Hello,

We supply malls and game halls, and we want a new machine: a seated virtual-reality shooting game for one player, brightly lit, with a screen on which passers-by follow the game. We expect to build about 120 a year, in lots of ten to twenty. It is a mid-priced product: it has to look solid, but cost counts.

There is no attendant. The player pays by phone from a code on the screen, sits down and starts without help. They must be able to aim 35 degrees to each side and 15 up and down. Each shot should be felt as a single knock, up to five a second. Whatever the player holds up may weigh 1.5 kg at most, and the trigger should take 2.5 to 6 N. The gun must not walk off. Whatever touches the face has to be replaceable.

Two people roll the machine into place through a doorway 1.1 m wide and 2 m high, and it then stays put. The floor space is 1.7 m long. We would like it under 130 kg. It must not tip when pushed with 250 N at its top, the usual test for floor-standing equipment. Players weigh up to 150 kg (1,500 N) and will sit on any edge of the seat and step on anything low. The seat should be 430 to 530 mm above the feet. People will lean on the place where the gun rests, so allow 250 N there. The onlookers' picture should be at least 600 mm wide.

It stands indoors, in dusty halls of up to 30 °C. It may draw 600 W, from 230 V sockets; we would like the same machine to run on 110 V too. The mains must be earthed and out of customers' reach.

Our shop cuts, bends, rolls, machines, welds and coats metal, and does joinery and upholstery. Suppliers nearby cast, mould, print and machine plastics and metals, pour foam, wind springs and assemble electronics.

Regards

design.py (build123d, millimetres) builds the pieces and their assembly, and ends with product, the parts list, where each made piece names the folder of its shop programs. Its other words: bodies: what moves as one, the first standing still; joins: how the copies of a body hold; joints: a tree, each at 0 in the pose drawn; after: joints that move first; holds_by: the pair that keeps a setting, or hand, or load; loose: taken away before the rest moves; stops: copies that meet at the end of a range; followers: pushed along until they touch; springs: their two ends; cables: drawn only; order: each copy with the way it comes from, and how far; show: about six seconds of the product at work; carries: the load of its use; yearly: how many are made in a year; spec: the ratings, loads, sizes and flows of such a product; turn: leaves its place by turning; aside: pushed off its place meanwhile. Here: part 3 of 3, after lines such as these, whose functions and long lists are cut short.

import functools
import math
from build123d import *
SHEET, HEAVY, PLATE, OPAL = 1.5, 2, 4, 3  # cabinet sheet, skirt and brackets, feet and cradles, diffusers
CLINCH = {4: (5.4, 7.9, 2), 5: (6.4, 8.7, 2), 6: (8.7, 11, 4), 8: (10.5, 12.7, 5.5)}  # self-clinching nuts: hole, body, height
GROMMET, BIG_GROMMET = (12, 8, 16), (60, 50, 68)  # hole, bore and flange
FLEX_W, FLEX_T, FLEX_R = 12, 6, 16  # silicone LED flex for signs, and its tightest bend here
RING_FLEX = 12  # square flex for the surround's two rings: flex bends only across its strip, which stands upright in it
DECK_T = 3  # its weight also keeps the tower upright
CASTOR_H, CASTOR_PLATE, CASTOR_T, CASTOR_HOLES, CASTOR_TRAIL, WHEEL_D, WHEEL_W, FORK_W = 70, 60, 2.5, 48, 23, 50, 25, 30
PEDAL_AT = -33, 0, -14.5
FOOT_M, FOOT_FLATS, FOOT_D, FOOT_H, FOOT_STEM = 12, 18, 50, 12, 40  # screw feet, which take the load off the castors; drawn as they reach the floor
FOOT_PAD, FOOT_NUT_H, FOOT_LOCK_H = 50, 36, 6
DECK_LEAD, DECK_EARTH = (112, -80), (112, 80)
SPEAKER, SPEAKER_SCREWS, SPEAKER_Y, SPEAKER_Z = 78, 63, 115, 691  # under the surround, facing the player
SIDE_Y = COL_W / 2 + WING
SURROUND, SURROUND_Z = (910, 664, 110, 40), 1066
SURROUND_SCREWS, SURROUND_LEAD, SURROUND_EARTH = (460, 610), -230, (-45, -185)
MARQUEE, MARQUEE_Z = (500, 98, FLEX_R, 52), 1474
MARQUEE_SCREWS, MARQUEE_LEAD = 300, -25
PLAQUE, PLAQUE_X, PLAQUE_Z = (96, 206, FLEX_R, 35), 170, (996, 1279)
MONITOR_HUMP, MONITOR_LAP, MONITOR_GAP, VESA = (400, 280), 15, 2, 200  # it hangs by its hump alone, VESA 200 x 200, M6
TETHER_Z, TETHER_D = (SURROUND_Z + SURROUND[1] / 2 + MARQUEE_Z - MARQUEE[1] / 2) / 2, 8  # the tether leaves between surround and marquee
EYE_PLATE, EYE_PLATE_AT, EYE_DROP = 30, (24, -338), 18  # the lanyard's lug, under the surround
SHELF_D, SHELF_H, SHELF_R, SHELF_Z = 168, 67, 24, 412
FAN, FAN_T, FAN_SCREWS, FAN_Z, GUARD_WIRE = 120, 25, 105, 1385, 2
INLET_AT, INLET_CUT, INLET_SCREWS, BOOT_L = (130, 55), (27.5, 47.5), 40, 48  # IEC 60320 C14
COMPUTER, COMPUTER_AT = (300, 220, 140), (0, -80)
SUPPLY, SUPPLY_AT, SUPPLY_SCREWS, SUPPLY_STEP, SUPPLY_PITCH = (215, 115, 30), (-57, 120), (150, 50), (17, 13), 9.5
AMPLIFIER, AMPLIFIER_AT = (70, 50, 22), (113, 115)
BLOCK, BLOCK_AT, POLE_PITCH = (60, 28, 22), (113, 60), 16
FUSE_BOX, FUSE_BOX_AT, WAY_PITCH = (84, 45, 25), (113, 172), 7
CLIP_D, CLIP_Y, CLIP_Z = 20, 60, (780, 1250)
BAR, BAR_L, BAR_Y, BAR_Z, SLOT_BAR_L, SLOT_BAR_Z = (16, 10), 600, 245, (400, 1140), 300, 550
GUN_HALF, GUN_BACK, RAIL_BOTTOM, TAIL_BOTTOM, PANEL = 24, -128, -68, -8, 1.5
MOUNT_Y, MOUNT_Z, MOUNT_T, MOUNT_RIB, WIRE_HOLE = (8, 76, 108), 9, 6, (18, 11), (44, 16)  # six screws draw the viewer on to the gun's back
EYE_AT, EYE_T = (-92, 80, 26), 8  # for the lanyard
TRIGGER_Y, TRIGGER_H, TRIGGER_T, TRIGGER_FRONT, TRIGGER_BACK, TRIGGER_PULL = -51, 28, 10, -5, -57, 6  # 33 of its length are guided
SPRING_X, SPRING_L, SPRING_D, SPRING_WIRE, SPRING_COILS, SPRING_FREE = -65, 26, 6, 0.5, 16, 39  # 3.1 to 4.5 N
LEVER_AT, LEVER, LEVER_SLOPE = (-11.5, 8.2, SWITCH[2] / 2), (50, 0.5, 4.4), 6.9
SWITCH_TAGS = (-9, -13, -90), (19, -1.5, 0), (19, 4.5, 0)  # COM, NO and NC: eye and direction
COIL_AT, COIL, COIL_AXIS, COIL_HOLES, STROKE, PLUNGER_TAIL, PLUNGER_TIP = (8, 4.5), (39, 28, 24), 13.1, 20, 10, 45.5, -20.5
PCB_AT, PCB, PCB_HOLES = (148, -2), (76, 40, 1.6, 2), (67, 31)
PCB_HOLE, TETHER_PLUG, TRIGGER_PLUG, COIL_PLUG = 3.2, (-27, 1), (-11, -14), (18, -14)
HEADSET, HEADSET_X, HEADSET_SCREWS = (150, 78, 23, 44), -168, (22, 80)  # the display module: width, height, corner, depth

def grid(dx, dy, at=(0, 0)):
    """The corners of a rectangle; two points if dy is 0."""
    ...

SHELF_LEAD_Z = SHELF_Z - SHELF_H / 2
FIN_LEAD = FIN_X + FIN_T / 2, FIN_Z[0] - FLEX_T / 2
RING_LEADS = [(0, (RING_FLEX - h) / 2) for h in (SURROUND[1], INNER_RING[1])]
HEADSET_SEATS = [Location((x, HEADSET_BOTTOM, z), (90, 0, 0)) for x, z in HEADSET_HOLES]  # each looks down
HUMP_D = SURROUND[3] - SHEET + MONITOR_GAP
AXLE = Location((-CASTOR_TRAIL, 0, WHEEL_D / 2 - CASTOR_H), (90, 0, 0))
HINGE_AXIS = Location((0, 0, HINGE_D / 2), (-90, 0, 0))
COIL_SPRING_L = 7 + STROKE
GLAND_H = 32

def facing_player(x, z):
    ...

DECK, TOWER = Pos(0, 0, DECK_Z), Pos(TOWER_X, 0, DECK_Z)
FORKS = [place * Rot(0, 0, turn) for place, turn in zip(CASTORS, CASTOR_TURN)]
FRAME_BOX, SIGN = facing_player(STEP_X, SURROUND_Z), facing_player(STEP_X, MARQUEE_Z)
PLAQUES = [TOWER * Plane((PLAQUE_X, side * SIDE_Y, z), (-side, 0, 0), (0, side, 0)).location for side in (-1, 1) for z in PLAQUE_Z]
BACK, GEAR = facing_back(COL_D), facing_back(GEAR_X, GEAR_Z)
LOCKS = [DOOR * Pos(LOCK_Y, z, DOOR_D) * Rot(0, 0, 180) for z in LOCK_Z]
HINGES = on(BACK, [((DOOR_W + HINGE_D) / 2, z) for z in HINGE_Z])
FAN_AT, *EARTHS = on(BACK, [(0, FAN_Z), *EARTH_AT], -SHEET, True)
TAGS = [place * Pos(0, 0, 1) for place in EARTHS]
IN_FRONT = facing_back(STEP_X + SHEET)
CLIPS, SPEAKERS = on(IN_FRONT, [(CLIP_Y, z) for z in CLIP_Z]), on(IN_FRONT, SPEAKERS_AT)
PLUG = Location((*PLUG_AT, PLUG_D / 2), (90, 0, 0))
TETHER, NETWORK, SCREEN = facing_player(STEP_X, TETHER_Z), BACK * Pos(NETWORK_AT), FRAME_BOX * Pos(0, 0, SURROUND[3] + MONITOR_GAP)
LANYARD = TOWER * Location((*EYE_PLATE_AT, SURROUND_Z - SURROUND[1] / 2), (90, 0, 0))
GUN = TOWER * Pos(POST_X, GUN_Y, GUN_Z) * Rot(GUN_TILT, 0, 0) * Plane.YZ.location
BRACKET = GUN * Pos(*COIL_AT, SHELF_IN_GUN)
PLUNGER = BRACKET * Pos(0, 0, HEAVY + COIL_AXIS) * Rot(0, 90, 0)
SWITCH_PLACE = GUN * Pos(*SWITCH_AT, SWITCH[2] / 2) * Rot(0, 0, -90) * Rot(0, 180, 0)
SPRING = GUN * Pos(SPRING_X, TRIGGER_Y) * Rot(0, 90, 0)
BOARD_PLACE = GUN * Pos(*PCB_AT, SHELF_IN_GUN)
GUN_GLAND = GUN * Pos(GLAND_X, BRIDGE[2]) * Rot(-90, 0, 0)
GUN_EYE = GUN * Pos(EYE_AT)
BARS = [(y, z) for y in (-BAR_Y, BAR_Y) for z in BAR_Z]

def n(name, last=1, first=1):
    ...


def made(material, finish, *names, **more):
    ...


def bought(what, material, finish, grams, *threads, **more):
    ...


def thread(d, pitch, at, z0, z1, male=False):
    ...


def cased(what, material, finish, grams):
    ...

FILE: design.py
def flex(metres, colour="white", thick=FLEX_T):
    return bought(f"LED neon flex light 24 V {round(6 * metres)} W, {thick} x {FLEX_W}, side-bending, least bend radius {2.5 * thick:g}, {colour}, {metres} m, with two-core lead",
                  "silicone", {"white": WHITE, "violet": VIOLET}[colour], round(80 * metres * thick / FLEX_T))


def pt(place, *p):
    return list((place * Pos(*p or (0, 0, 0))).position)


def way(place, *d):
    return list(Vector(pt(place, *d)) - place.position)


def joint(name, kind, on, place, axis, **more):
    return {"name": name, "type": kind, "on": on, "moves": name, "at": pt(place), "axis": way(place, *axis), **more}


def pairs(how, first, second):
    """Joins each of the first copies to one of the second, in turn."""
    return [[a, second[k % len(second)], how] for k, a in enumerate(first)]


def put(copies, way_in=(0, 0, 1), travel=100):
    return {"put": copies, "from": list(way_in), "travel": travel}


def led_in(copies, *path):
    return {"put": copies, "path": [list(move) for move in path]}


def group(name, *steps):
    return {"group": name, "steps": list(steps)}


def at(place, *points):
    body = "gun" if place in (GUN, BRACKET, BOARD_PLACE, GUN_GLAND, SWITCH_PLACE, GUN_EYE) else "door" if place == TAGS[2] else "frame"
    return [(body, Vector(pt(place, *p))) for p in points]

def wire(d, colour, *runs):
    nodes = [node for run in runs for node in run]
    near = lambda k: nodes[min(max(k, 0), len(nodes) - 1)][1]
    heading = lambda k: (sum(((near(j + 1) - near(j)) / (near(j + 1) - near(j)).length ** 2 for j in (k - 1, k) if 0 <= j < len(nodes) - 1), Vector())).normalized()
    return {"d": d, "finish": f"{colour} rubber", "through": [[body, list(p), list(heading(k))] for k, (body, p) in enumerate(nodes)]}


def pole(k):
    """Live (-1), earth (0) or neutral (1) on the mains block, and the wire's way out of it."""
    return at(GEAR * Pos(BLOCK_AT), *((k * POLE_PITCH, 0, BLOCK[2] + z) for z in (0, 30)))


def fused(k):
    """One of the fuse box's twenty ways; -2 and -1 are its plus and minus from the supply."""
    return at(GEAR * Pos(FUSE_BOX_AT), *(((k // 2 - 4) * WAY_PITCH, (k % 2 - 0.5) * FUSE_BOX[1] / 2, FUSE_BOX[2] + z) for z in (0, 30)))


def inlet_tab(x, y):
    """From a tab of the inlet, out through its boot."""
    return at(BACK * Pos(INLET_AT), (x, y, -32), (x / 2, y / 6, 4 - BOOT_L), (x / 2, y / 6, -BOOT_L - 8))


def earth(k):
    """Out of a ring tag: 0 and 1 on the column, 2 on the door, 3 on the surround, 4 on the deck."""
    return at(TAGS[k], (17.8, 0, 2), (33, 0, 7))


def supply_pole(k):
    """In under the cover: -4 live, -3 neutral, -2 earth, 1 minus, 4 plus."""
    return at(GEAR * Pos(*SUPPLY_AT, HEAVY), *((SUPPLY[0] / 2 + x, SUPPLY_PITCH * k, z) for x, z in ((22, 42), (12, 22), (2, 19.5), (-SUPPLY_STEP[0] / 2, 19.5))))


def socket(x):
    """On top of the computer."""
    top = COMPUTER_AT[1] + COMPUTER[1] / 2
    return at(GEAR, (x, top, 110), (x, top + 40, 110))


def plug(spot, dx, dy):
    """Down on to a connector of the gun's board."""
    return at(BOARD_PLACE, *((spot[0] + dx, spot[1] + dy, z) for z in (15, PCB[2])))


WHITE, VIOLET, BLACK, GREY = "#e6f4ff plastic", "#e94cff plastic", "#14161a paint", "#8b9391 paint"
CASTOR, BRAKE_CASTOR = (f"heavy-duty swivel castor{brake}, top plate 60 x 60, {WHEEL_D} x {WHEEL_W} polyurethane on aluminium, 135 kg" for brake in ("", " with brake"))
MODULE, DISPLAY = "VR display module 5 V 5 W, 150 x 78 x 44, with motion sensor, two lenses and USB-C socket", "32 inch LCD monitor 100 to 240 V 45 W, 1920 x 1080, VESA 200"
SOLENOID, MICROSWITCH = "open-frame solenoid 24 V 12 W at 25 % duty, 39 x 28 x 24, stroke 10, with return spring", "lever microswitch V3, long lever 50 mm, gold contacts 0.1 A, solder"
POWER_SUPPLY = "enclosed power supply 24 V 200 W, 215 x 115 x 30, for 100 to 240 V mains, with terminal cover"
CAM_LOCK, BULLET, AXIAL = "cam lock 19 x 16, cam 35, 2 keys, keyed alike", "weld-on bullet hinge 10 x 50, 18 kg a pair", "axial fan 120 x 120 x 25, 24 V, 135 m3/h"
UNITS = [(f"Castor plate-{k}", f"Castor fork-{k}", f"Castor wheel-{k}") for k in (1, 2)]
UNITS += [(f"Brake castor plate-{k}", f"Brake castor fork-{k}", f"Brake castor wheel-{k}", f"Brake castor pedal-{k}") for k in range(1, 5)]
UP, DOWN, FORE, AFT = (0, 0, 1), (0, 0, -1), (-1, 0, 0), (1, 0, 0)
OUT = 300, 0, 0  # through the door
GUN_UP, GUN_REAR = way(GUN, 0, 1, 0), way(GUN, -1, 0, 0)
LIFT, SWING_AT, EYE_LEVEL = 100, (905, 170, 0), 520  # the player lifts the gun out of its cradles, swings it round and raises it to the eyes
SIDES, WINGS = ("Near side-1", "Far side-1"), ((1, 1), (2, -1))  # each wing's number, and the way in from it
ON_DOOR = "Door-1", "Door stop-1", *n("Lock barrel", 2), *n("Lock nut", 2), *n("Hinge cap", 2), *(f"Earth {part}-3" for part in ("stud", "washer", "tag", "nut"))
CORES = ("brown", -1), ("green", 0), ("blue", 1)
LOW_CLIP, HIGH_CLIP = (at(place, *((0, y, 3 + CLIP_D / 2) for y in (-20, 20))) for place in CLIPS)
RISER = at(TOWER, (115, 100, 560), (100, 65, 660)) + LOW_CLIP  # the loom up the column
TETHER_RUN = (  # 2.5 m between its glands; at rest it lies along the surround, and its slack hangs behind it
    at(TOWER, (150, -100, 700), (140, -60, 1270)), at(TETHER, (5, -35, -70), (0, 0, -10), (0, 0, GLAND_H), (12, 0, GLAND_H + 30), (42, -1, GLAND_H + 42)),
    at(TOWER, (-14, -120, 1407), (22, -290, 1403), (50, -362, 1396), (54, -410, 1330), (53, -395, 1010), (52, -350, 955), (53, -305, 1015), (60, -360, 1305)),
    at(TOWER, (66, -420, 1272), (108, -460, 1168), (160, -470, 1051), (185, -470, 926), (162, -470, 831), (105, -470, 760), (30, -460, 720), (-35, -438, 705)),
    at(GUN, (-310, 126, 102), (-238, 148, 102), (-165, 178, 66), (-142, 212, 42)), at(GUN_GLAND, (34, -22, GLAND_H + 24), (8, -4, GLAND_H + 18), (0, 0, GLAND_H), (0, 0, -12)))
LANYARD_RUN = (  # 1.35 m, with its slack behind the gun
    at(LANYARD, (0, -EYE_DROP, PLATE / 2), (0, -EYE_DROP - 8, -6)), at(TOWER, (22, -332, 667), (-20, -326, 634), (-34, -280, 648), (-28, -200, 670), (-34, -110, 660), (-66, 40, 622), (-70, 170, 630), (-70, 225, 662), (-64, 170, 682), (-60, 108, 652), (-56, 170, 626), (-58, 220, 655), (-72, 160, 682)),
    at(GUN, (0, 30, 55), (-80, 48, 32)), at(GUN_EYE, (0, -8, 0), (0, EYE_T / 2, 0)))
FEEDS = [  # from the fuse box to the lights, the fan and the amplifier
    at(TOWER, (185, 40, 385), (190, -80, 300), (180, -80, 90)) + at(TOWER * Pos(DECK_LEAD), (0, 0, 25), (0, 0, -20), (50, 0, -53), (130, 0, -55), (170, 0, -61), (179.5, 0, -55)),
    at(TOWER, (75, 60, 548), (34, 30, 546), (26, 20, 538), (12, 10, 520)) + at(facing_player(0, SHELF_LEAD_Z), (0, 15, -12), (0, 0, -4), (0, 0, 15))
    + at(TOWER, (-140, 0, SHELF_Z - SHELF_H + 8), (-SHELF_D, 0, SHELF_Z - SHELF_H + FLEX_W / 2 + 1)),
    *(RISER + at(FRAME_BOX, (x, SURROUND_LEAD - 1, -30), (x, SURROUND_LEAD - 1, 10), (0, y + 6, 22), (0, y, 32), (0, y, SURROUND[3])) for x, (_, y) in zip((-2, 2), RING_LEADS)),
    RISER + HIGH_CLIP + at(SIGN, (0, MARQUEE_LEAD, -30), (0, MARQUEE_LEAD, 12), (0, 30, MARQUEE[3] - 8), (0, MARQUEE[1] / 2, MARQUEE[3] - 7)),
    *(RISER + at(place, (0, 40, -90), (0, 65, 5), (0, 90, PLAQUE[3] - 8), (0, PLAQUE[1] / 2, PLAQUE[3] - 7)) for place in PLAQUES),
    *(at(TOWER, (185, 60 * side, 390), (185, 185 * side, 300), (FIN_LEAD[0], 225 * side, 70), *((FIN_LEAD[0], y * side, FIN_LEAD[1]) for y in (280, SIDE_Y))) for side in (-1, 1)),
    *(at(TOWER, (150, y / 2, 620)) + at(BACK, (y, z + end * (BAR_L / 2 + 25), -18), (y, z + end * BAR_L / 2, -SHEET - BAR[1] / 2)) for (y, z), end in zip(BARS, (1, -1) * 2)),
    at(TOWER, (70, 170, 545), (30, 175, SLOT_BAR_Z), (SHEET + BAR[0] / 2, SLOT_BAR_L / 2, SLOT_BAR_Z)),  # it shines up at the slots
    RISER + HIGH_CLIP + at(FAN_AT, (FAN / 2 + 30, 30, 20), (FAN / 2, 50, 2)),
    at(GEAR * Pos(AMPLIFIER_AT), (20, -10, 55), (20, -10, AMPLIFIER[2])),
]

product = {
    "name": "Seated VR shooting arcade machine",
    "yearly": 120,
    "pieces": {
        **made("mild steel S235", BLACK, "Deck plate", "Deck skirt", "Rail", "Cross tube", "Joist", "Castor pad", "Seat foot", "Column foot", "Foot pad", "Tapped lug", "Door stop", "Eye plate",
               "Shelf top", "Post foot", "Front post", "Rear post", "Front saddle", "Rear saddle"),
        **made("steel DC01", BLACK, "Seat wall", "Seat front", "Seat top", "Seat hatch", "Column front", "Near side", "Far side", "Column head", "Wing cap", "Column back", "Inlet cover", "Door",
               "Plaque rim", "Plaque face", "Shelf rim", "Shelf bottom", "Surround rim", "Surround back", "Surround face", "Marquee rim", "Marquee back", "Marquee face"),
        **made("acrylic", WHITE, "Plaque diffuser", "Slot diffuser"),
        **made("acrylic", VIOLET, "Window diffuser"),
        **made("acrylic", "#b5e6f7 plastic", "Fin"),
        **made("plywood", "plywood", "Cushion board"),
        **made("foam", "grey foam", "Cushion foam"),
        **made("leather", "#111113 plastic", "Cushion cover"),
        **made("rubber EPDM", "black rubber", "Rest"),
        **made("PA12", GREY, "Left shell", "Right shell"),
        **made("ABS", GREY, "Viewer housing", inside=BLACK),
        **made("foam", "black rubber", "Headset hood"),
        **made("PA12", "grey plastic", "Trigger"),
        **made("spring steel", "steel", "Trigger spring"),
        **made("steel DC01", "zinc steel", "Coil bracket", "Gear plate", "Supply tray"),
        **made("free-cutting steel 11SMnPb30", "zinc steel", "Recoil weight"),
        **made("FR4", "green", "Gun board"),
        **{name: {"bought": size} for size, names in {  # machine screws without a lock nut take threadlocker, of a kind that is safe on plastics
            "ISO7380 M6x8": ("Castor screw", "Box screw"), "ISO7380 M6x12": ("Cushion screw", "Monitor screw"), "ISO7380 M5x6": ("Hatch screw",), "ISO7380 M5x10": ("Post screw",),
            "ISO7380 M4x8": ("Headset screw",), "ISO7380 M4x12": ("Speaker screw",), "ISO7380 M4x16": ("Fin screw",), "ISO7380 M4x35": ("Fan screw",),
            "ISO7045 M4x6": ("Gear screw", "Cover screw"), "ISO7045 M4x5": ("Supply screw",), "ISO7045 M3x10": ("Inlet screw",), "ISO7045 M3x4": ("Solenoid screw",),
            "TAPPING 4.2x19": ("Viewer screw",), "TAPPING 3.5x25": ("Shell screw",), "TAPPING 2.9x9.5": ("Boss screw",), "TAPPING 2.9x16": ("Switch screw",),
            "ISO4017 M8x16": ("Frame bolt",), "ISO7089 M8": ("Frame washer",), "ISO7089 M5": ("Earth washer",), "NYLON M4": ("Fin washer",),
            "ISO7040 M5": ("Earth nut",), "ISO10511 M4": ("Back nut",), "ISO10511 M3": ("Inlet nut",),
            "CLINCH M4": ("Gear nut", "Cover nut"), "CLINCH M5": ("Hatch nut", "Post nut"), "CLINCH M6": ("Box nut",), "STUD M5x12": ("Earth stud",), "FOOT 10x3": ("Buffer",)}.items() for name in names},
        **{f"{kind} {part}": bought(what, *rest) for kind, what in (("Castor", CASTOR), ("Brake castor", BRAKE_CASTOR))
           for part, *rest in (("plate", "zinc steel", "zinc steel", 86), ("fork", "zinc steel", "zinc steel", 105), ("wheel", "polyurethane", "dark grey plastic", 75))},
        "Brake castor pedal": bought(BRAKE_CASTOR, "zinc steel", "zinc steel", 31),
        "Foot nut": bought("long hexagon nut M12 x 36, 18 across flats, weldable steel", "mild steel S235", BLACK, 47, thread(FOOT_M, 1.75, (0, 0), 0, FOOT_NUT_H)),
        "Foot lock nut": bought("thin hexagon nut M12 x 6, 18 across flats, steel", "zinc steel", "zinc steel", 8, thread(FOOT_M, 1.75, (0, 0), 0, FOOT_LOCK_H)),
        "Screw foot": bought("levelling foot M12 x 40, 50 mm steel base with rubber sole, 400 kg", "zinc steel", "zinc steel", 140, thread(FOOT_M, 1.75, (0, 0), 0, -FOOT_STEM, True)),
        "Tee nut": bought("tee nut M6 x 12, four prongs, steel", "mild steel", "zinc steel", 4.4, thread(6, 1, (0, 0), -10.7, 1.3)),
        "Earth tag": bought("sleeved earth ring tag for an M5 stud and 1.5 to 2.5 mm2 wire", "copper", "tin", 0.85),
        "Loom clip": bought("self-adhesive tie base 28 x 28 with its tie", "pa6", "black plastic", 3),
        "Frame nut": bought("self-clinching nut M8 for a 10.5 mm hole, steel", "zinc steel", "zinc steel", 3.5, thread(8, 1.25, (0, 0), -0.9, CLINCH[8][2])),
        "Gland": bought("split cable gland M20 x 1.5 with bend guard, for an 8 mm cable with its plugs on", "pa6", "black plastic", 12, thread(20, 1.5, (0, 0), 0, -10, True)),
        "Gland nut": bought("split lock nut M20 x 1.5, 24 across flats", "pa6", "black plastic", 2, thread(20, 1.5, (0, 0), 0, 5)),
        "Network socket": bought("RJ45 panel coupler M20 x 1.5", "pa6", "black plastic", 15, thread(20, 1.5, (0, 0), 0, -30, True)),
        "Inlet boot": bought("insulating boot for a switched C14 inlet", "rubber", "black rubber", 12),
        "Hinge pin": bought(BULLET, "mild steel S235", BLACK, 19), "Hinge cap": bought(BULLET, "mild steel S235", BLACK, 11), "Hinge ring": bought(BULLET, "brass", "brass", 0.4),
        "Lock barrel": bought(CAM_LOCK, "zinc die-cast", "chrome", 18, thread(19, 1, (0, 0), 0, -16, True)), "Lock plug": bought(CAM_LOCK, "zinc die-cast", "zinc steel", 22),
        "Lock nut": bought(CAM_LOCK, "zinc steel", "zinc steel", 3, thread(19, 1, (0, 0), -2, -5)),
        **{name: bought(f"rubber grommet for a {size[0]} mm hole, {size[0]} x {size[1]}, {t} mm panel", "rubber", "black rubber", 1, flexible=True)
           for name, size, t in (("Grommet", GROMMET, SHEET), ("Deck grommet", GROMMET, DECK_T), ("Monitor grommet", BIG_GROMMET, SHEET))},
        # Each ring of flex is one cut length whose ends butt at its lead; drawn endless
        "Deck light": flex(4.3), "Shelf light": flex(0.8), "Outer ring light": flex(2.9, "white", RING_FLEX), "Inner ring light": flex(2.5, "violet", RING_FLEX), "Marquee light": flex(1.2), "Plaque light": flex(0.6), "Fin light": flex(0.9),
        "Wing light bar": bought("LED light bar 24 V 5 W, 600 long, with two-core lead", "aluminium", WHITE, 90),
        "Slot light bar": bought("LED light bar 24 V 3 W, 300 long, with two-core lead", "aluminium", WHITE, 45),
        "Monitor": bought(DISPLAY, "steel", "black plastic", 5000, *(thread(6, 1, p, -HUMP_D, 12 - HUMP_D) for p in grid(VESA, VESA))),
        "Monitor screen": bought(DISPLAY, "glass", "#4a5258 plastic", 1200),
        "Computer": cased("game computer 100 to 240 V 300 W, with fans, network, USB and USB-C video sockets", "steel", "dark grey paint", 5500),
        "Power supply": bought(POWER_SUPPLY, "aluminium", "aluminium", 660, *(thread(4, 0.7, p, 0, 4) for p in grid(*SUPPLY_SCREWS))), "Power supply cover": bought(POWER_SUPPLY, "pc", "clear", 3),
        "Amplifier": cased("cased stereo amplifier module 24 V 20 W", "aluminium", "aluminium", 90),
        "Terminal block": cased("covered distribution terminal block, 3 poles, 450 V, 24 A", "pa6", "white plastic", 50),
        "Fuse box": cased("distribution fuse box 24 V, 20 ways of plus and minus, 2 A each", "pa6", "black plastic", 160),
        "Mains inlet": bought("IEC appliance inlet with switch and fuse, C14, 10 A, screwed", "pa6", "black plastic", 30),  # fuse T 6.3 A, in the live pole
        "Cord connector": bought("IEC C13 connector, 10 A, moulded on the cord", "PVC", "black plastic", 25), "Mains plug": bought("earthed mains plug 16 A 250 V, moulded on the cord", "PVC", "black plastic", 45),
        "Fan guard": bought("wire finger guard for a 120 mm frame", "steel", "chrome", 35),
        "Fan frame": bought(AXIAL, "pbt", "black plastic", 102), "Fan rotor": bought(AXIAL, "pbt", "dark grey plastic", 70),
        "Loudspeaker": bought("full-range loudspeaker 78 x 78 x 38 with front gasket, 8 ohm, 10 W", "zinc steel", "black paint", 180),
        "Microswitch": bought(MICROSWITCH, "pbt", "black plastic", 5.5), "Microswitch tags": bought(MICROSWITCH, "brass", "silver-plated", 0.6),
        "Microswitch lever": bought(MICROSWITCH, "stainless steel 301", "stainless steel", 1),
        "Solenoid": bought(SOLENOID, "zinc steel", "zinc steel", 95, *(thread(3, 0.5, p, 0, 1.6) for p in grid(COIL_HOLES, 0))),
        "Solenoid plunger": bought(SOLENOID, "steel", "steel", 27), "Solenoid spring": bought(SOLENOID, "spring steel", "steel", 0.4, flexible=True),
        "Weight pin": bought("slotted spring pin ISO 8752 3 x 20, heavy duty, 6.32 kN", "spring steel", "oiled spring steel", 0.66, flexible=True),
        # The module's threads are brass inserts
        "Headset": bought(MODULE, "ABS", "black plastic", 190, *({"male": False, "d": 4, "pitch": 0.7, "from": pt(p), "to": pt(p, 0, 0, -7)} for p in HEADSET_SEATS)),
        "Headset lens": bought(MODULE, "acrylic", "#1c2738 plastic", 14),
    },
    "bodies": {
        "frame": ["Deck plate-1"],
        **{f"{part} {k}": [copy] for k, unit_ in enumerate(UNITS, 1) for part, copy in zip(("fork", "wheel", "pedal"), unit_[1:])},
        "door": list(ON_DOOR), "lock 1": ["Lock plug-1"], "lock 2": ["Lock plug-2"], "fan": ["Fan rotor-1"],
        "gun": ["Left shell-1", "Right shell-1", *n("Shell screw", 10), "Trigger spring-1", "Microswitch-1", "Microswitch tags-1", *n("Switch screw", 2), "Coil bracket-1", "Buffer-1", "Solenoid-1", "Solenoid spring-1", *n("Solenoid screw", 2),
                "Gun board-1", *n("Boss screw", 8), "Viewer housing-1", *n("Viewer screw", 6), "Headset-1", *n("Headset lens", 2), "Headset hood-1", *n("Headset screw", 4), "Gland-2", "Gland nut-2"],
        "trigger": ["Trigger-1"], "lever": ["Microswitch lever-1"], "recoil": ["Solenoid plunger-1", "Recoil weight-1", "Weight pin-1"],
    },
    "joins": [  # MIG stitch welds on the frame, TIG on the sheet, dressed where they show; silicone adhesive on acrylic and lights
        *(j for rail_ in n("Rail", 2) for j in pairs("weld", n("Cross tube", 4) + n("Joist", 6), [rail_])),

        *pairs("weld", n("Deck skirt", 2), n("Rail", 2)),  # and to each other, across their root gaps
        *pairs("weld", n("Castor pad", 6), ["Joist-4"] * 2 + ["Cross tube-1"] * 2 + ["Cross tube-4"] * 2), *pairs("weld", n("Castor pad", 6, 3), n("Rail", 2)),
        *pairs("weld", n("Foot pad", 4), ["Cross tube-2"] * 2 + ["Cross tube-3"] * 2), *pairs("weld", n("Foot pad", 4), n("Rail", 2)), *pairs("weld", n("Foot nut", 4), n("Foot pad", 4)),
        *pairs("weld", n("Rail", 2) + n("Cross tube", 4) + n("Joist", 6) + n("Deck skirt", 2), ["Deck plate-1"]),
        *pairs("weld", ["Seat front-1", "Seat top-1", "Seat foot-1"], ["Seat wall-1"]), ["Seat foot-1", "Seat front-1", "weld"],
        *(j for side_ in SIDES for j in pairs("weld", ["Column front-1", "Column back-1", "Column foot-1", "Column head-1", "Shelf rim-1"], [side_])),
        *pairs("weld", ["Column foot-1", "Column head-1", "Shelf top-1", "Shelf bottom-1", *n("Tapped lug", 12, 9)], ["Column front-1"]), ["Eye plate-1", "Surround rim-1", "weld"],
        *pairs("weld", ["Column foot-1", "Column head-1", *n("Hinge pin", 2)], ["Column back-1"]), *pairs("weld", ["Door stop-1", *n("Hinge cap", 2)], ["Door-1"]),
        *pairs("weld", n("Wing cap", 2), SIDES), *pairs("weld", n("Wing cap", 2), ["Column head-1"]),
        *pairs("weld", n("Plaque rim", 4), sorted(SIDES * 2, reverse=True)), *pairs("weld", n("Tapped lug", 8), sorted(SIDES * 4, reverse=True)), *pairs("weld", n("Plaque face", 4), n("Plaque rim", 4)),
        *pairs("weld", ["Shelf top-1", "Shelf bottom-1"], ["Shelf rim-1"]),
        *([f"{box} {lid_}-1", f"{box} rim-1", "weld"] for box in ("Surround", "Marquee") for lid_ in ("face", "back")),
        *pairs("weld", [*n("Post foot", 2), "Front saddle-1", "Rear saddle-1"], ["Front post-1", "Rear post-1"]),
        *pairs("press", n("Frame nut", 8), ["Deck plate-1"]), *pairs("press", n("Hatch nut", 4), ["Seat wall-1"]), *pairs("press", n("Post nut", 8), ["Shelf top-1"]), *pairs("press", n("Gear nut", 14), ["Gear plate-1"]), *pairs("press", n("Cover nut", 2), ["Inlet cover-1"]),
        *pairs("press", n("Earth stud", 5), ["Column back-1"] * 2 + ["Door-1", "Surround back-1", "Deck plate-1"]),
        *pairs("press", n("Box nut", 6), ["Surround back-1"] * 4 + ["Marquee back-1"] * 2),
        *pairs("press", ["Weight pin-1"] * 2, ["Recoil weight-1", "Solenoid plunger-1"]),
        *pairs("press", n("Tee nut", 4), ["Cushion board-1"]),  # hammered in, and held by their prongs
        ["Cushion cover-1", "Cushion board-1", "glue"],  # stretched, and stapled along its hem
        ["Cushion foam-1", "Cushion board-1", "glue"], *pairs("glue", n("Rest", 2), ["Front saddle-1", "Rear saddle-1"]), ["Buffer-1", "Coil bracket-1", "glue"],
        *pairs("glue", n("Plaque diffuser", 4), n("Plaque face", 4)), *pairs("glue", n("Window diffuser", 2), SIDES), *pairs("glue", ["Slot diffuser-1", "Slot light bar-1", *n("Loom clip", 2)], ["Column front-1"]),
        *pairs("glue", n("Plaque light", 4), n("Plaque rim", 4)), *pairs("glue", n("Fin light", 2), n("Fin", 2)), *pairs("glue", n("Wing light bar", 4), ["Column back-1"]),
        *pairs("glue", ["Outer ring light-1", "Inner ring light-1"], ["Surround face-1"]), *pairs("glue", n("Deck light") * 2, n("Deck skirt", 2)),
        ["Marquee light-1", "Marquee rim-1", "glue"], ["Shelf light-1", "Shelf rim-1", "glue"],
        ["Headset hood-1", "Viewer housing-1", "glue"],  # on adhesive tape, and peeled off when it is worn
        *pairs("press", ["Cord connector-1", "Inlet boot-1"], ["Mains inlet-1"]),  # pushed on by hand, and held by their grip
    ],

    "joints": [
        *(joint(f"fork {k}", "hinge", "frame", place, UP) for k, place in enumerate(FORKS, 1)),
        *(joint(f"wheel {k}", "hinge", f"fork {k}", place * AXLE, UP) for k, place in enumerate(FORKS, 1)),
        *(joint(f"pedal {k}", "hinge", f"fork {k}", FORKS[k - 1] * Pos(PEDAL_AT), (0, -1, 0), range=[0, 15], holds_by=[UNITS[k - 1][3], UNITS[k - 1][1]]) for k in range(3, 7)),  # trodden, with the castor swung outward
        *(joint(f"lock {k}", "hinge", "door", place, UP, range=[0, 90], holds_by=[f"Lock plug-{k}", f"Lock barrel-{k}"]) for k, place in enumerate(LOCKS, 1)),
        joint("door", "hinge", "frame", HINGES[0] * HINGE_AXIS, UP, range=[0, 150], after={"lock 1": 90, "lock 2": 90}),
        joint("fan", "hinge", "frame", FAN_AT, UP),
        # The gun is free in the player's hands, as far as its lanyard: they also aim it 40 degrees to each side and 20 up and down
        {"name": "gun", "type": "turn-slide", "on": "frame", "moves": "gun", "at": SWING_AT, "axis": GUN_UP, "about": DOWN, "range": {"slide": [0, EYE_LEVEL], "turn": [0, 130]},
         "after": {"gun.slide": LIFT, "gun.turn": 90}, "loose": True, "holds_by": "hand"},
        joint("trigger", "slide", "gun", GUN * Pos(TRIGGER_BACK, TRIGGER_Y), FORE, range=[0, TRIGGER_PULL]),
        joint("lever", "hinge", "gun", SWITCH_PLACE * Pos(LEVER_AT), DOWN, range=[0, 6.8]),  # it switches at 4, with 2 of the pull still to go
        joint("recoil", "slide", "gun", PLUNGER, DOWN, range=[0, STROKE]),
    ],
    "stops": [{"joint": name, "at": end, "between": between} for name, end, *between in (
        ("trigger", 0, "Trigger-1", "Left shell-1"), ("trigger", TRIGGER_PULL, "Trigger-1", "Left shell-1"),
        ("recoil", 0, "Recoil weight-1", "Buffer-1"), ("recoil", STROKE, "Solenoid plunger-1", "Solenoid-1"))],
    "followers": [{"joint": "lever", "between": ["Microswitch lever-1", "Trigger-1"], "toward": -1}],
    "springs": [
        {"copy": "Trigger spring-1", "from": ["gun", pt(SPRING)], "to": ["trigger", pt(SPRING, 0, 0, SPRING_L)]},
        {"copy": "Solenoid spring-1", "from": ["gun", pt(PLUNGER, 0, 0, COIL[0] / 2)], "to": ["recoil", pt(PLUNGER, 0, 0, COIL[0] / 2 + COIL_SPRING_L)]},
    ],
    "cables": [
        # Mains: inlet with fuse and switch, terminal block, supply, computer, monitor. The cord is 2 m long, and the leads to the last two are sheathed
        wire(7, "black", at(PLUG, (0, 0, 50), (0, 0, 80), (10, 15, 150)), at(BACK * Pos(INLET_AT), (30, -60, 105), (3, -15, 62), (0, -13.5, 36.5))),
        *(wire(2.5, colour, inlet_tab(4 * k, 14), at(TOWER, (185, 150 + 4 * k, 125), (185, 150 + 4 * k, 380)), pole(k)[::-1]) for colour, k in CORES[::2]),
        *(wire(2.5, colour, pole(k), supply_pole(number)) for (colour, k), number in zip(CORES, (-4, -2, -3))),
        *(wire(2.5, colour, pole(k), socket(120 + 4 * k)[::-1]) for colour, k in CORES),
        *(wire(2.5, colour, pole(k), RISER, at(FRAME_BOX, *((-12, 3 * k, z) for z in (-40, -10, SHEET + 20)))) for colour, k in CORES),
        # Earth: the inlet's core has a stud to itself, a second feeds the block, and door, surround and deck have their own
        # Stool, marquee and posts hold no mains, and are bonded by their screws on masked seats; so is the inlet cover, over its insulated connector
        wire(2.5, "green", inlet_tab(0, -11.5), at(TOWER, (172, 105, 53)), earth(0)[::-1]),
        *(wire(2.5, "green", earth(k), at(TOWER, (188, y, 80), (190, y, 130), (188, 100, 390)), pole(0)[::-1]) for k, y in ((1, 35), (4, 90))),
        wire(2.5, "green", earth(2), at(TOWER, (200, 195, 590), (170, 190, 500), (150, 170, 560), (110, 135, 450)), pole(0)[::-1]),
        wire(2.5, "green", pole(0), RISER, at(FRAME_BOX, (0, SURROUND_LEAD + 2, -30), (0, SURROUND_LEAD + 2, 10), (5, SURROUND_EARTH[1] - 15, 16)), earth(3)[::-1]),
        # 24 V. Each black lead, here and to the loudspeakers, has two cores
        *(wire(3, colour, fused(k), supply_pole(number)) for colour, k, number in (("red", -2, 4), ("black", -1, 1))),
        *(wire(3, "black", fused(k), run) for k, run in enumerate(FEEDS)),
        # Network
        wire(5, "black", socket(-20), at(TOWER, (185, -70, 385), (190, -130, 200)), at(NETWORK, (0, 15, -52), (0, 0, -30))),
        wire(3, "black", socket(60), at(GEAR * Pos(AMPLIFIER_AT), (-20, -10, 60), (-20, -10, AMPLIFIER[2]))),
        *(wire(3, "black", at(GEAR * Pos(AMPLIFIER_AT), (y / 8, 12, AMPLIFIER[2]), (y / 8, 20, 60)), at(IN_FRONT, (y, SPEAKER_Z - 90, 50), (y, SPEAKER_Z - 25, 30))) for y in (-SPEAKER_Y, SPEAKER_Y)),
        wire(6, "black", socket(-40), at(TOWER, (120, -20, 800)), at(FRAME_BOX, *((12, 0, z) for z in (-50, -10, SHEET + 20)))),
        # An 8 mm sleeve holds the module's USB-C cable (4.5) and the gun's lead (3: 24 V, USB and a return for each), all with plugs at both ends; drawn on one path
        wire(TETHER_D, "black", socket(-100), *TETHER_RUN, at(GUN, (-172, 164, 0), (-148, 146, 0), (-148, 124, 0), (HEADSET_X, 115, 0))),
        *(wire(3, "black", start, *TETHER_RUN, at(GUN, (-172, 164, 0), (-144, 144, 0), (-148, 68, 0), (GUN_BACK, WIRE_HOLE[0], 0), (-60, 30, 10), (0, 27, 12), (90, 22, 8)), plug(TETHER_PLUG, 0, y))
          for start, y in ((fused(len(FEEDS)), 4), (socket(-120), -2))),
        *(wire(1.2, colour, at(SWITCH_PLACE, (*eye[:2], LEVER_AT[2])), at(GUN, *run, *((-50 + k, y, -10.5) for y in (-70, -64, -38, -32)), (-38, -21, 4), (-15, -18, 12), (80, -19, 12)), plug(TRIGGER_PLUG, k, 0))
          for colour, eye, k, run in zip(("white", "black"), SWITCH_TAGS, (-1, 1), (((-67, -96, 2), (-64, -78, -4)), ((-52, -75, -6),)))),
        *(wire(1.2, colour, at(BRACKET, (14, y, HEAVY + COIL_AXIS + 10), (22, y, 31)), at(GUN, (85, 5 + y, 14)), plug(COIL_PLUG, -y / 2, 0)) for colour, y in (("red", 2), ("black", -2))),
        # The lanyard is taut before the tether, wherever the gun is. Coated steel rope, with a crimped loop through each eye
        wire(3, "black", *LANYARD_RUN),
    ],
    "order": [
        put(n("Rail", 2)), put(n("Cross tube", 4) + n("Joist", 6)), put(n("Castor pad", 6), DOWN), put(n("Foot pad", 4), DOWN), put(n("Foot nut", 4), DOWN),
        group("deck", put(["Deck plate-1"]), put(["Earth stud-5", *n("Frame nut", 8)], DOWN)), put(["@deck"]), put(n("Deck skirt", 2), DOWN),
        put(["Deck light-1"], DOWN), put(["Deck grommet-1"]), *(put(list(copies), DOWN) for copies in UNITS), put(n("Castor screw", 24), DOWN),
        *(step for k in range(1, 5) for step in (group(f"foot {k}", put(n("Screw foot", k, k)), put(n("Foot lock nut", k, k))), put([f"@foot {k}"], DOWN))),
        group("column", put(["Column front-1"]), put(n("Tapped lug", 12, 9), AFT), put(["Column foot-1"], AFT), put([SIDES[0]], (0, -1, 0)), put([SIDES[1]], (0, 1, 0)), put(n("Tapped lug", 8), AFT),
              group("back", put(["Column back-1"]), put(n("Earth stud", 2), AFT), put(n("Hinge pin", 2), AFT)), put(["@back"], AFT), put(["Column head-1"]), put(n("Wing cap", 2)),
              group("shelf", put(["Shelf top-1"]), put(n("Post nut", 8), DOWN), put(["Shelf rim-1"], FORE, 200), put(["Shelf bottom-1"], DOWN)), put(["@shelf"], FORE),
              *(put(n(name, 2 * k, 2 * k - 1), (0, -inward, 0)) for k, inward in WINGS for name in ("Plaque rim", "Plaque face"))),
        put(["@column"]), *(led_in(n(name, 8, 5), (0, 0, 150), OUT) for name in ("Frame washer", "Frame bolt")),
        group("stool", put(["Seat wall-1"]), led_in(n("Hatch nut", 4), (20, 0, 0), (0, 0, 450)), put(["Seat front-1"], DOWN, 350), put(["Seat foot-1"], DOWN), put(["Seat top-1"])),
        put(["@stool"]), *(led_in(n(name, 4), (0, 0, 130), (-250, 0, 0)) for name in ("Frame washer", "Frame bolt")),
        group("cushion", put(["Cushion board-1"]), put(n("Tee nut", 4)), put(["Cushion foam-1"]), put(["Cushion cover-1"])), put(["@cushion"]),
        led_in(n("Cushion screw", 4), (0, 0, -70), (-400, 0, 0)), put(["Seat hatch-1"], FORE), put(n("Hatch screw", 4), FORE),
        *(step for k, inward in WINGS for step in (
            led_in(n("Window diffuser", k, k), (0, 150 * inward, 0), (0, 0, 100), OUT), led_in(n("Plaque diffuser", 2 * k, 2 * k - 1), (0, 200 * inward, 0), (0, 0, -150), OUT),
            put(n("Plaque light", 2 * k, 2 * k - 1), (0, -inward, 0)), put(n("Fin", k, k), (0, -inward, 0)), put(n("Fin light", k, k), (0, -inward, 0), 150),
            *(led_in(n(name, 4 * k, 4 * k - 3), (25, 0, 0), (0, 150 * inward, 0), OUT) for name in ("Fin washer", "Fin screw")),
            *(led_in(n("Wing light bar", j, j), (-10, 0, 0), (0, 120 * inward, 0), (0, 0, dz), OUT) for j, dz in ((2 * k - 1, 50), (2 * k, -200))))),
        put(["Slot diffuser-1", "Slot light bar-1", *n("Loom clip", 2)], AFT, 300), put(["Shelf light-1"], FORE, 200), put([*n("Grommet", 3), "Monitor grommet-1"], AFT, 300),
        put(["Gland-1"], FORE), led_in(["Gland nut-1"], (30, 0, 0), (0, 0, -250), OUT),
        put(n("Loudspeaker", 2), AFT, 300), put(n("Speaker screw", 8), FORE), put(n("Back nut", 12, 5), AFT, 300),
        group("surround", put(["Surround back-1"]), put(n("Box nut", 4), FORE), put(["Earth stud-4"], AFT), put(["Surround rim-1"], FORE), put(["Surround face-1"], FORE), put(["Eye plate-1"], DOWN)),
        group("marquee", put(["Marquee back-1"]), put(n("Box nut", 6, 5), FORE), put(["Marquee rim-1"], FORE), put(["Marquee face-1"], FORE), put(["Marquee light-1"], FORE)),
        put(["@surround"], FORE), put(["@marquee"], FORE),
        *(led_in([copy], (30, 0, 0), (0, y, -250), OUT) for copy, y in zip(n("Box screw", 6), (-80, -80, 80, 80, 0, 0))),
        put(["Outer ring light-1", "Inner ring light-1"], FORE), *(put([f"Earth {part}-4"], FORE) for part in ("washer", "tag", "nut")),
        put(["Monitor-1", "Monitor screen-1"], FORE), put(n("Monitor screw", 4), AFT, 300),
        *(led_in(copies, (-50, 0, 0), (0, 0, -250), OUT) for copies in (["Fan frame-1", "Fan rotor-1"], ["Fan guard-1"])),
        put(n("Fan screw", 4), AFT), led_in(n("Back nut", 4), (-50, 0, 0), (0, 0, -250), OUT),
        put(["Mains inlet-1", "Network socket-1"], AFT), put(n("Inlet screw", 2), AFT),
        *(led_in(copies, (-45, 0, 0), (0, 0, 120), OUT) for copies in (n("Inlet nut", 2), ["Inlet boot-1", "Gland nut-3"], n("Earth washer", 2), n("Earth tag", 2), n("Earth nut", 2))),
        *(led_in([f"Earth {part}-5"], (0, 0, 150), OUT) for part in ("washer", "tag", "nut")),
        put(["Cord connector-1", "Mains plug-1"], AFT), group("inlet cover", put(["Inlet cover-1"]), put(n("Cover nut", 2), AFT)),
        led_in(["@inlet cover"], (50, 0, 0), (0, 0, 150)), led_in(n("Cover screw", 2), (-45, 0, 0), (0, 0, 120), OUT),
        group("gear plate", put(["Gear plate-1"]), put(n("Gear nut", 14), FORE)), put(["@gear plate"], AFT, 300), put(n("Gear screw", 4), AFT, 300),
        group("supply", put(["Supply tray-1"]), put(["Power supply-1", "Power supply cover-1"], AFT), put(n("Supply screw", 4), FORE)), put(["@supply"], AFT, 300),
        put(["Computer-1", "Amplifier-1", "Terminal block-1", "Fuse box-1"], AFT, 300), put(n("Gear screw", 18, 5), AFT, 300),
        group("door", put(["Door-1"]), put(["Earth stud-3"], AFT), put(n("Hinge cap", 2), (0, 1, 0)), put(["Door stop-1"], FORE), put(n("Lock barrel", 2), AFT), put(n("Lock nut", 2), FORE),
              *(put([f"Earth {part}-3"], FORE) for part in ("washer", "tag", "nut"))),
        put(n("Hinge ring", 2), UP, 20), {**led_in(["@door"], (0, 0, 20), OUT), "turn": {"at": pt(HINGES[0] * HINGE_AXIS), "axis": list(UP), "angle": 100}},
        # Each plug comes in its barrel; its cam is screwed on with the door swung open
        {**led_in(n("Lock plug", 2), (-25, 0, 0), (0, 60, 0), OUT), "aside": {copy: [600, 0, 20] for copy in ON_DOOR}},
        *(step for k, end in ((1, "Front"), (2, "Rear")) for step in (
            group(end, put(n("Post foot", k, k)), put([f"{end} post-1"]), put([f"{end} saddle-1"]), put(n("Rest", k, k))), put([f"@{end}"], FORE, 150))),
        led_in(n("Post screw", 8), (0, 0, 60)),
        group("gun", put(["Left shell-1"]),
              group("solenoid", put(["Solenoid-1", "Solenoid plunger-1", "Solenoid spring-1"]), put(["Recoil weight-1"], way(PLUNGER, *UP)), put(["Weight pin-1"], GUN_UP)),
              group("recoil", put(["Coil bracket-1"]), put(["Buffer-1"], way(PLUNGER, *DOWN), 20), put(["@solenoid"], AFT), put(n("Solenoid screw", 2), FORE)),
              put(["@recoil"], AFT), put(["Gun board-1"], AFT), put(n("Boss screw", 8), AFT), put(["Microswitch-1", "Microswitch tags-1", "Microswitch lever-1"], AFT), put(n("Switch screw", 2), AFT),
              group("trigger", put(["Trigger-1"]), put(["Trigger spring-1"], GUN_REAR)), put(["@trigger"], AFT),
              put(["Right shell-1"], AFT), put(n("Shell screw", 10), AFT),
              group("viewer", put(["Viewer housing-1"]), put(["Gland-2"], GUN_UP), led_in(["Gland nut-2"], way(GUN, 0, -60, 0), way(GUN, -120, 0, 0))), put(["@viewer"], GUN_REAR), put(n("Viewer screw", 6), GUN_REAR, 200),
              put(["Headset-1", *n("Headset lens", 2)], GUN_REAR, 150), put(n("Headset screw", 4), way(GUN, 0, -1, 0)), put(["Headset hood-1"], GUN_REAR)),
        led_in(["@gun"], way(GUN, 0, LIFT, 0), (-400, 0, 0)),
    ],
    "show": [
        {"light": True, "seconds": 0.4}, {"move": {"gun.slide": LIFT}, "seconds": 0.4}, {"move": {"gun.turn": 90, "fan": 1080}, "seconds": 0.9}, {"move": {"gun.slide": EYE_LEVEL}, "seconds": 0.8},
        *[{"move": {"trigger": TRIGGER_PULL, "recoil": STROKE}, "seconds": 0.3}, {"move": {"trigger": 0, "recoil": 0}, "seconds": 0.3}] * 3,
        {"move": {"gun.slide": LIFT}, "seconds": 0.6}, {"move": {"gun.turn": 0}, "seconds": 0.8}, {"move": {"gun.slide": 0}, "seconds": 0.4},
    ],
    "carries": [{"on": ["Cushion board-1"], "newtons": 1500}, {"on": ["Deck plate-1"], "newtons": 1500}],
    "spec": {"volts": 230, "watts": 520, "size": [None, 910, 1650], "mates": [["Column front-1", "VESA 200"]],
             "work": [{"drive": "trigger", "by": "finger", "out": "lever", "travel": 4, "newtons": 0.4 * LEVER[0]}]},
}
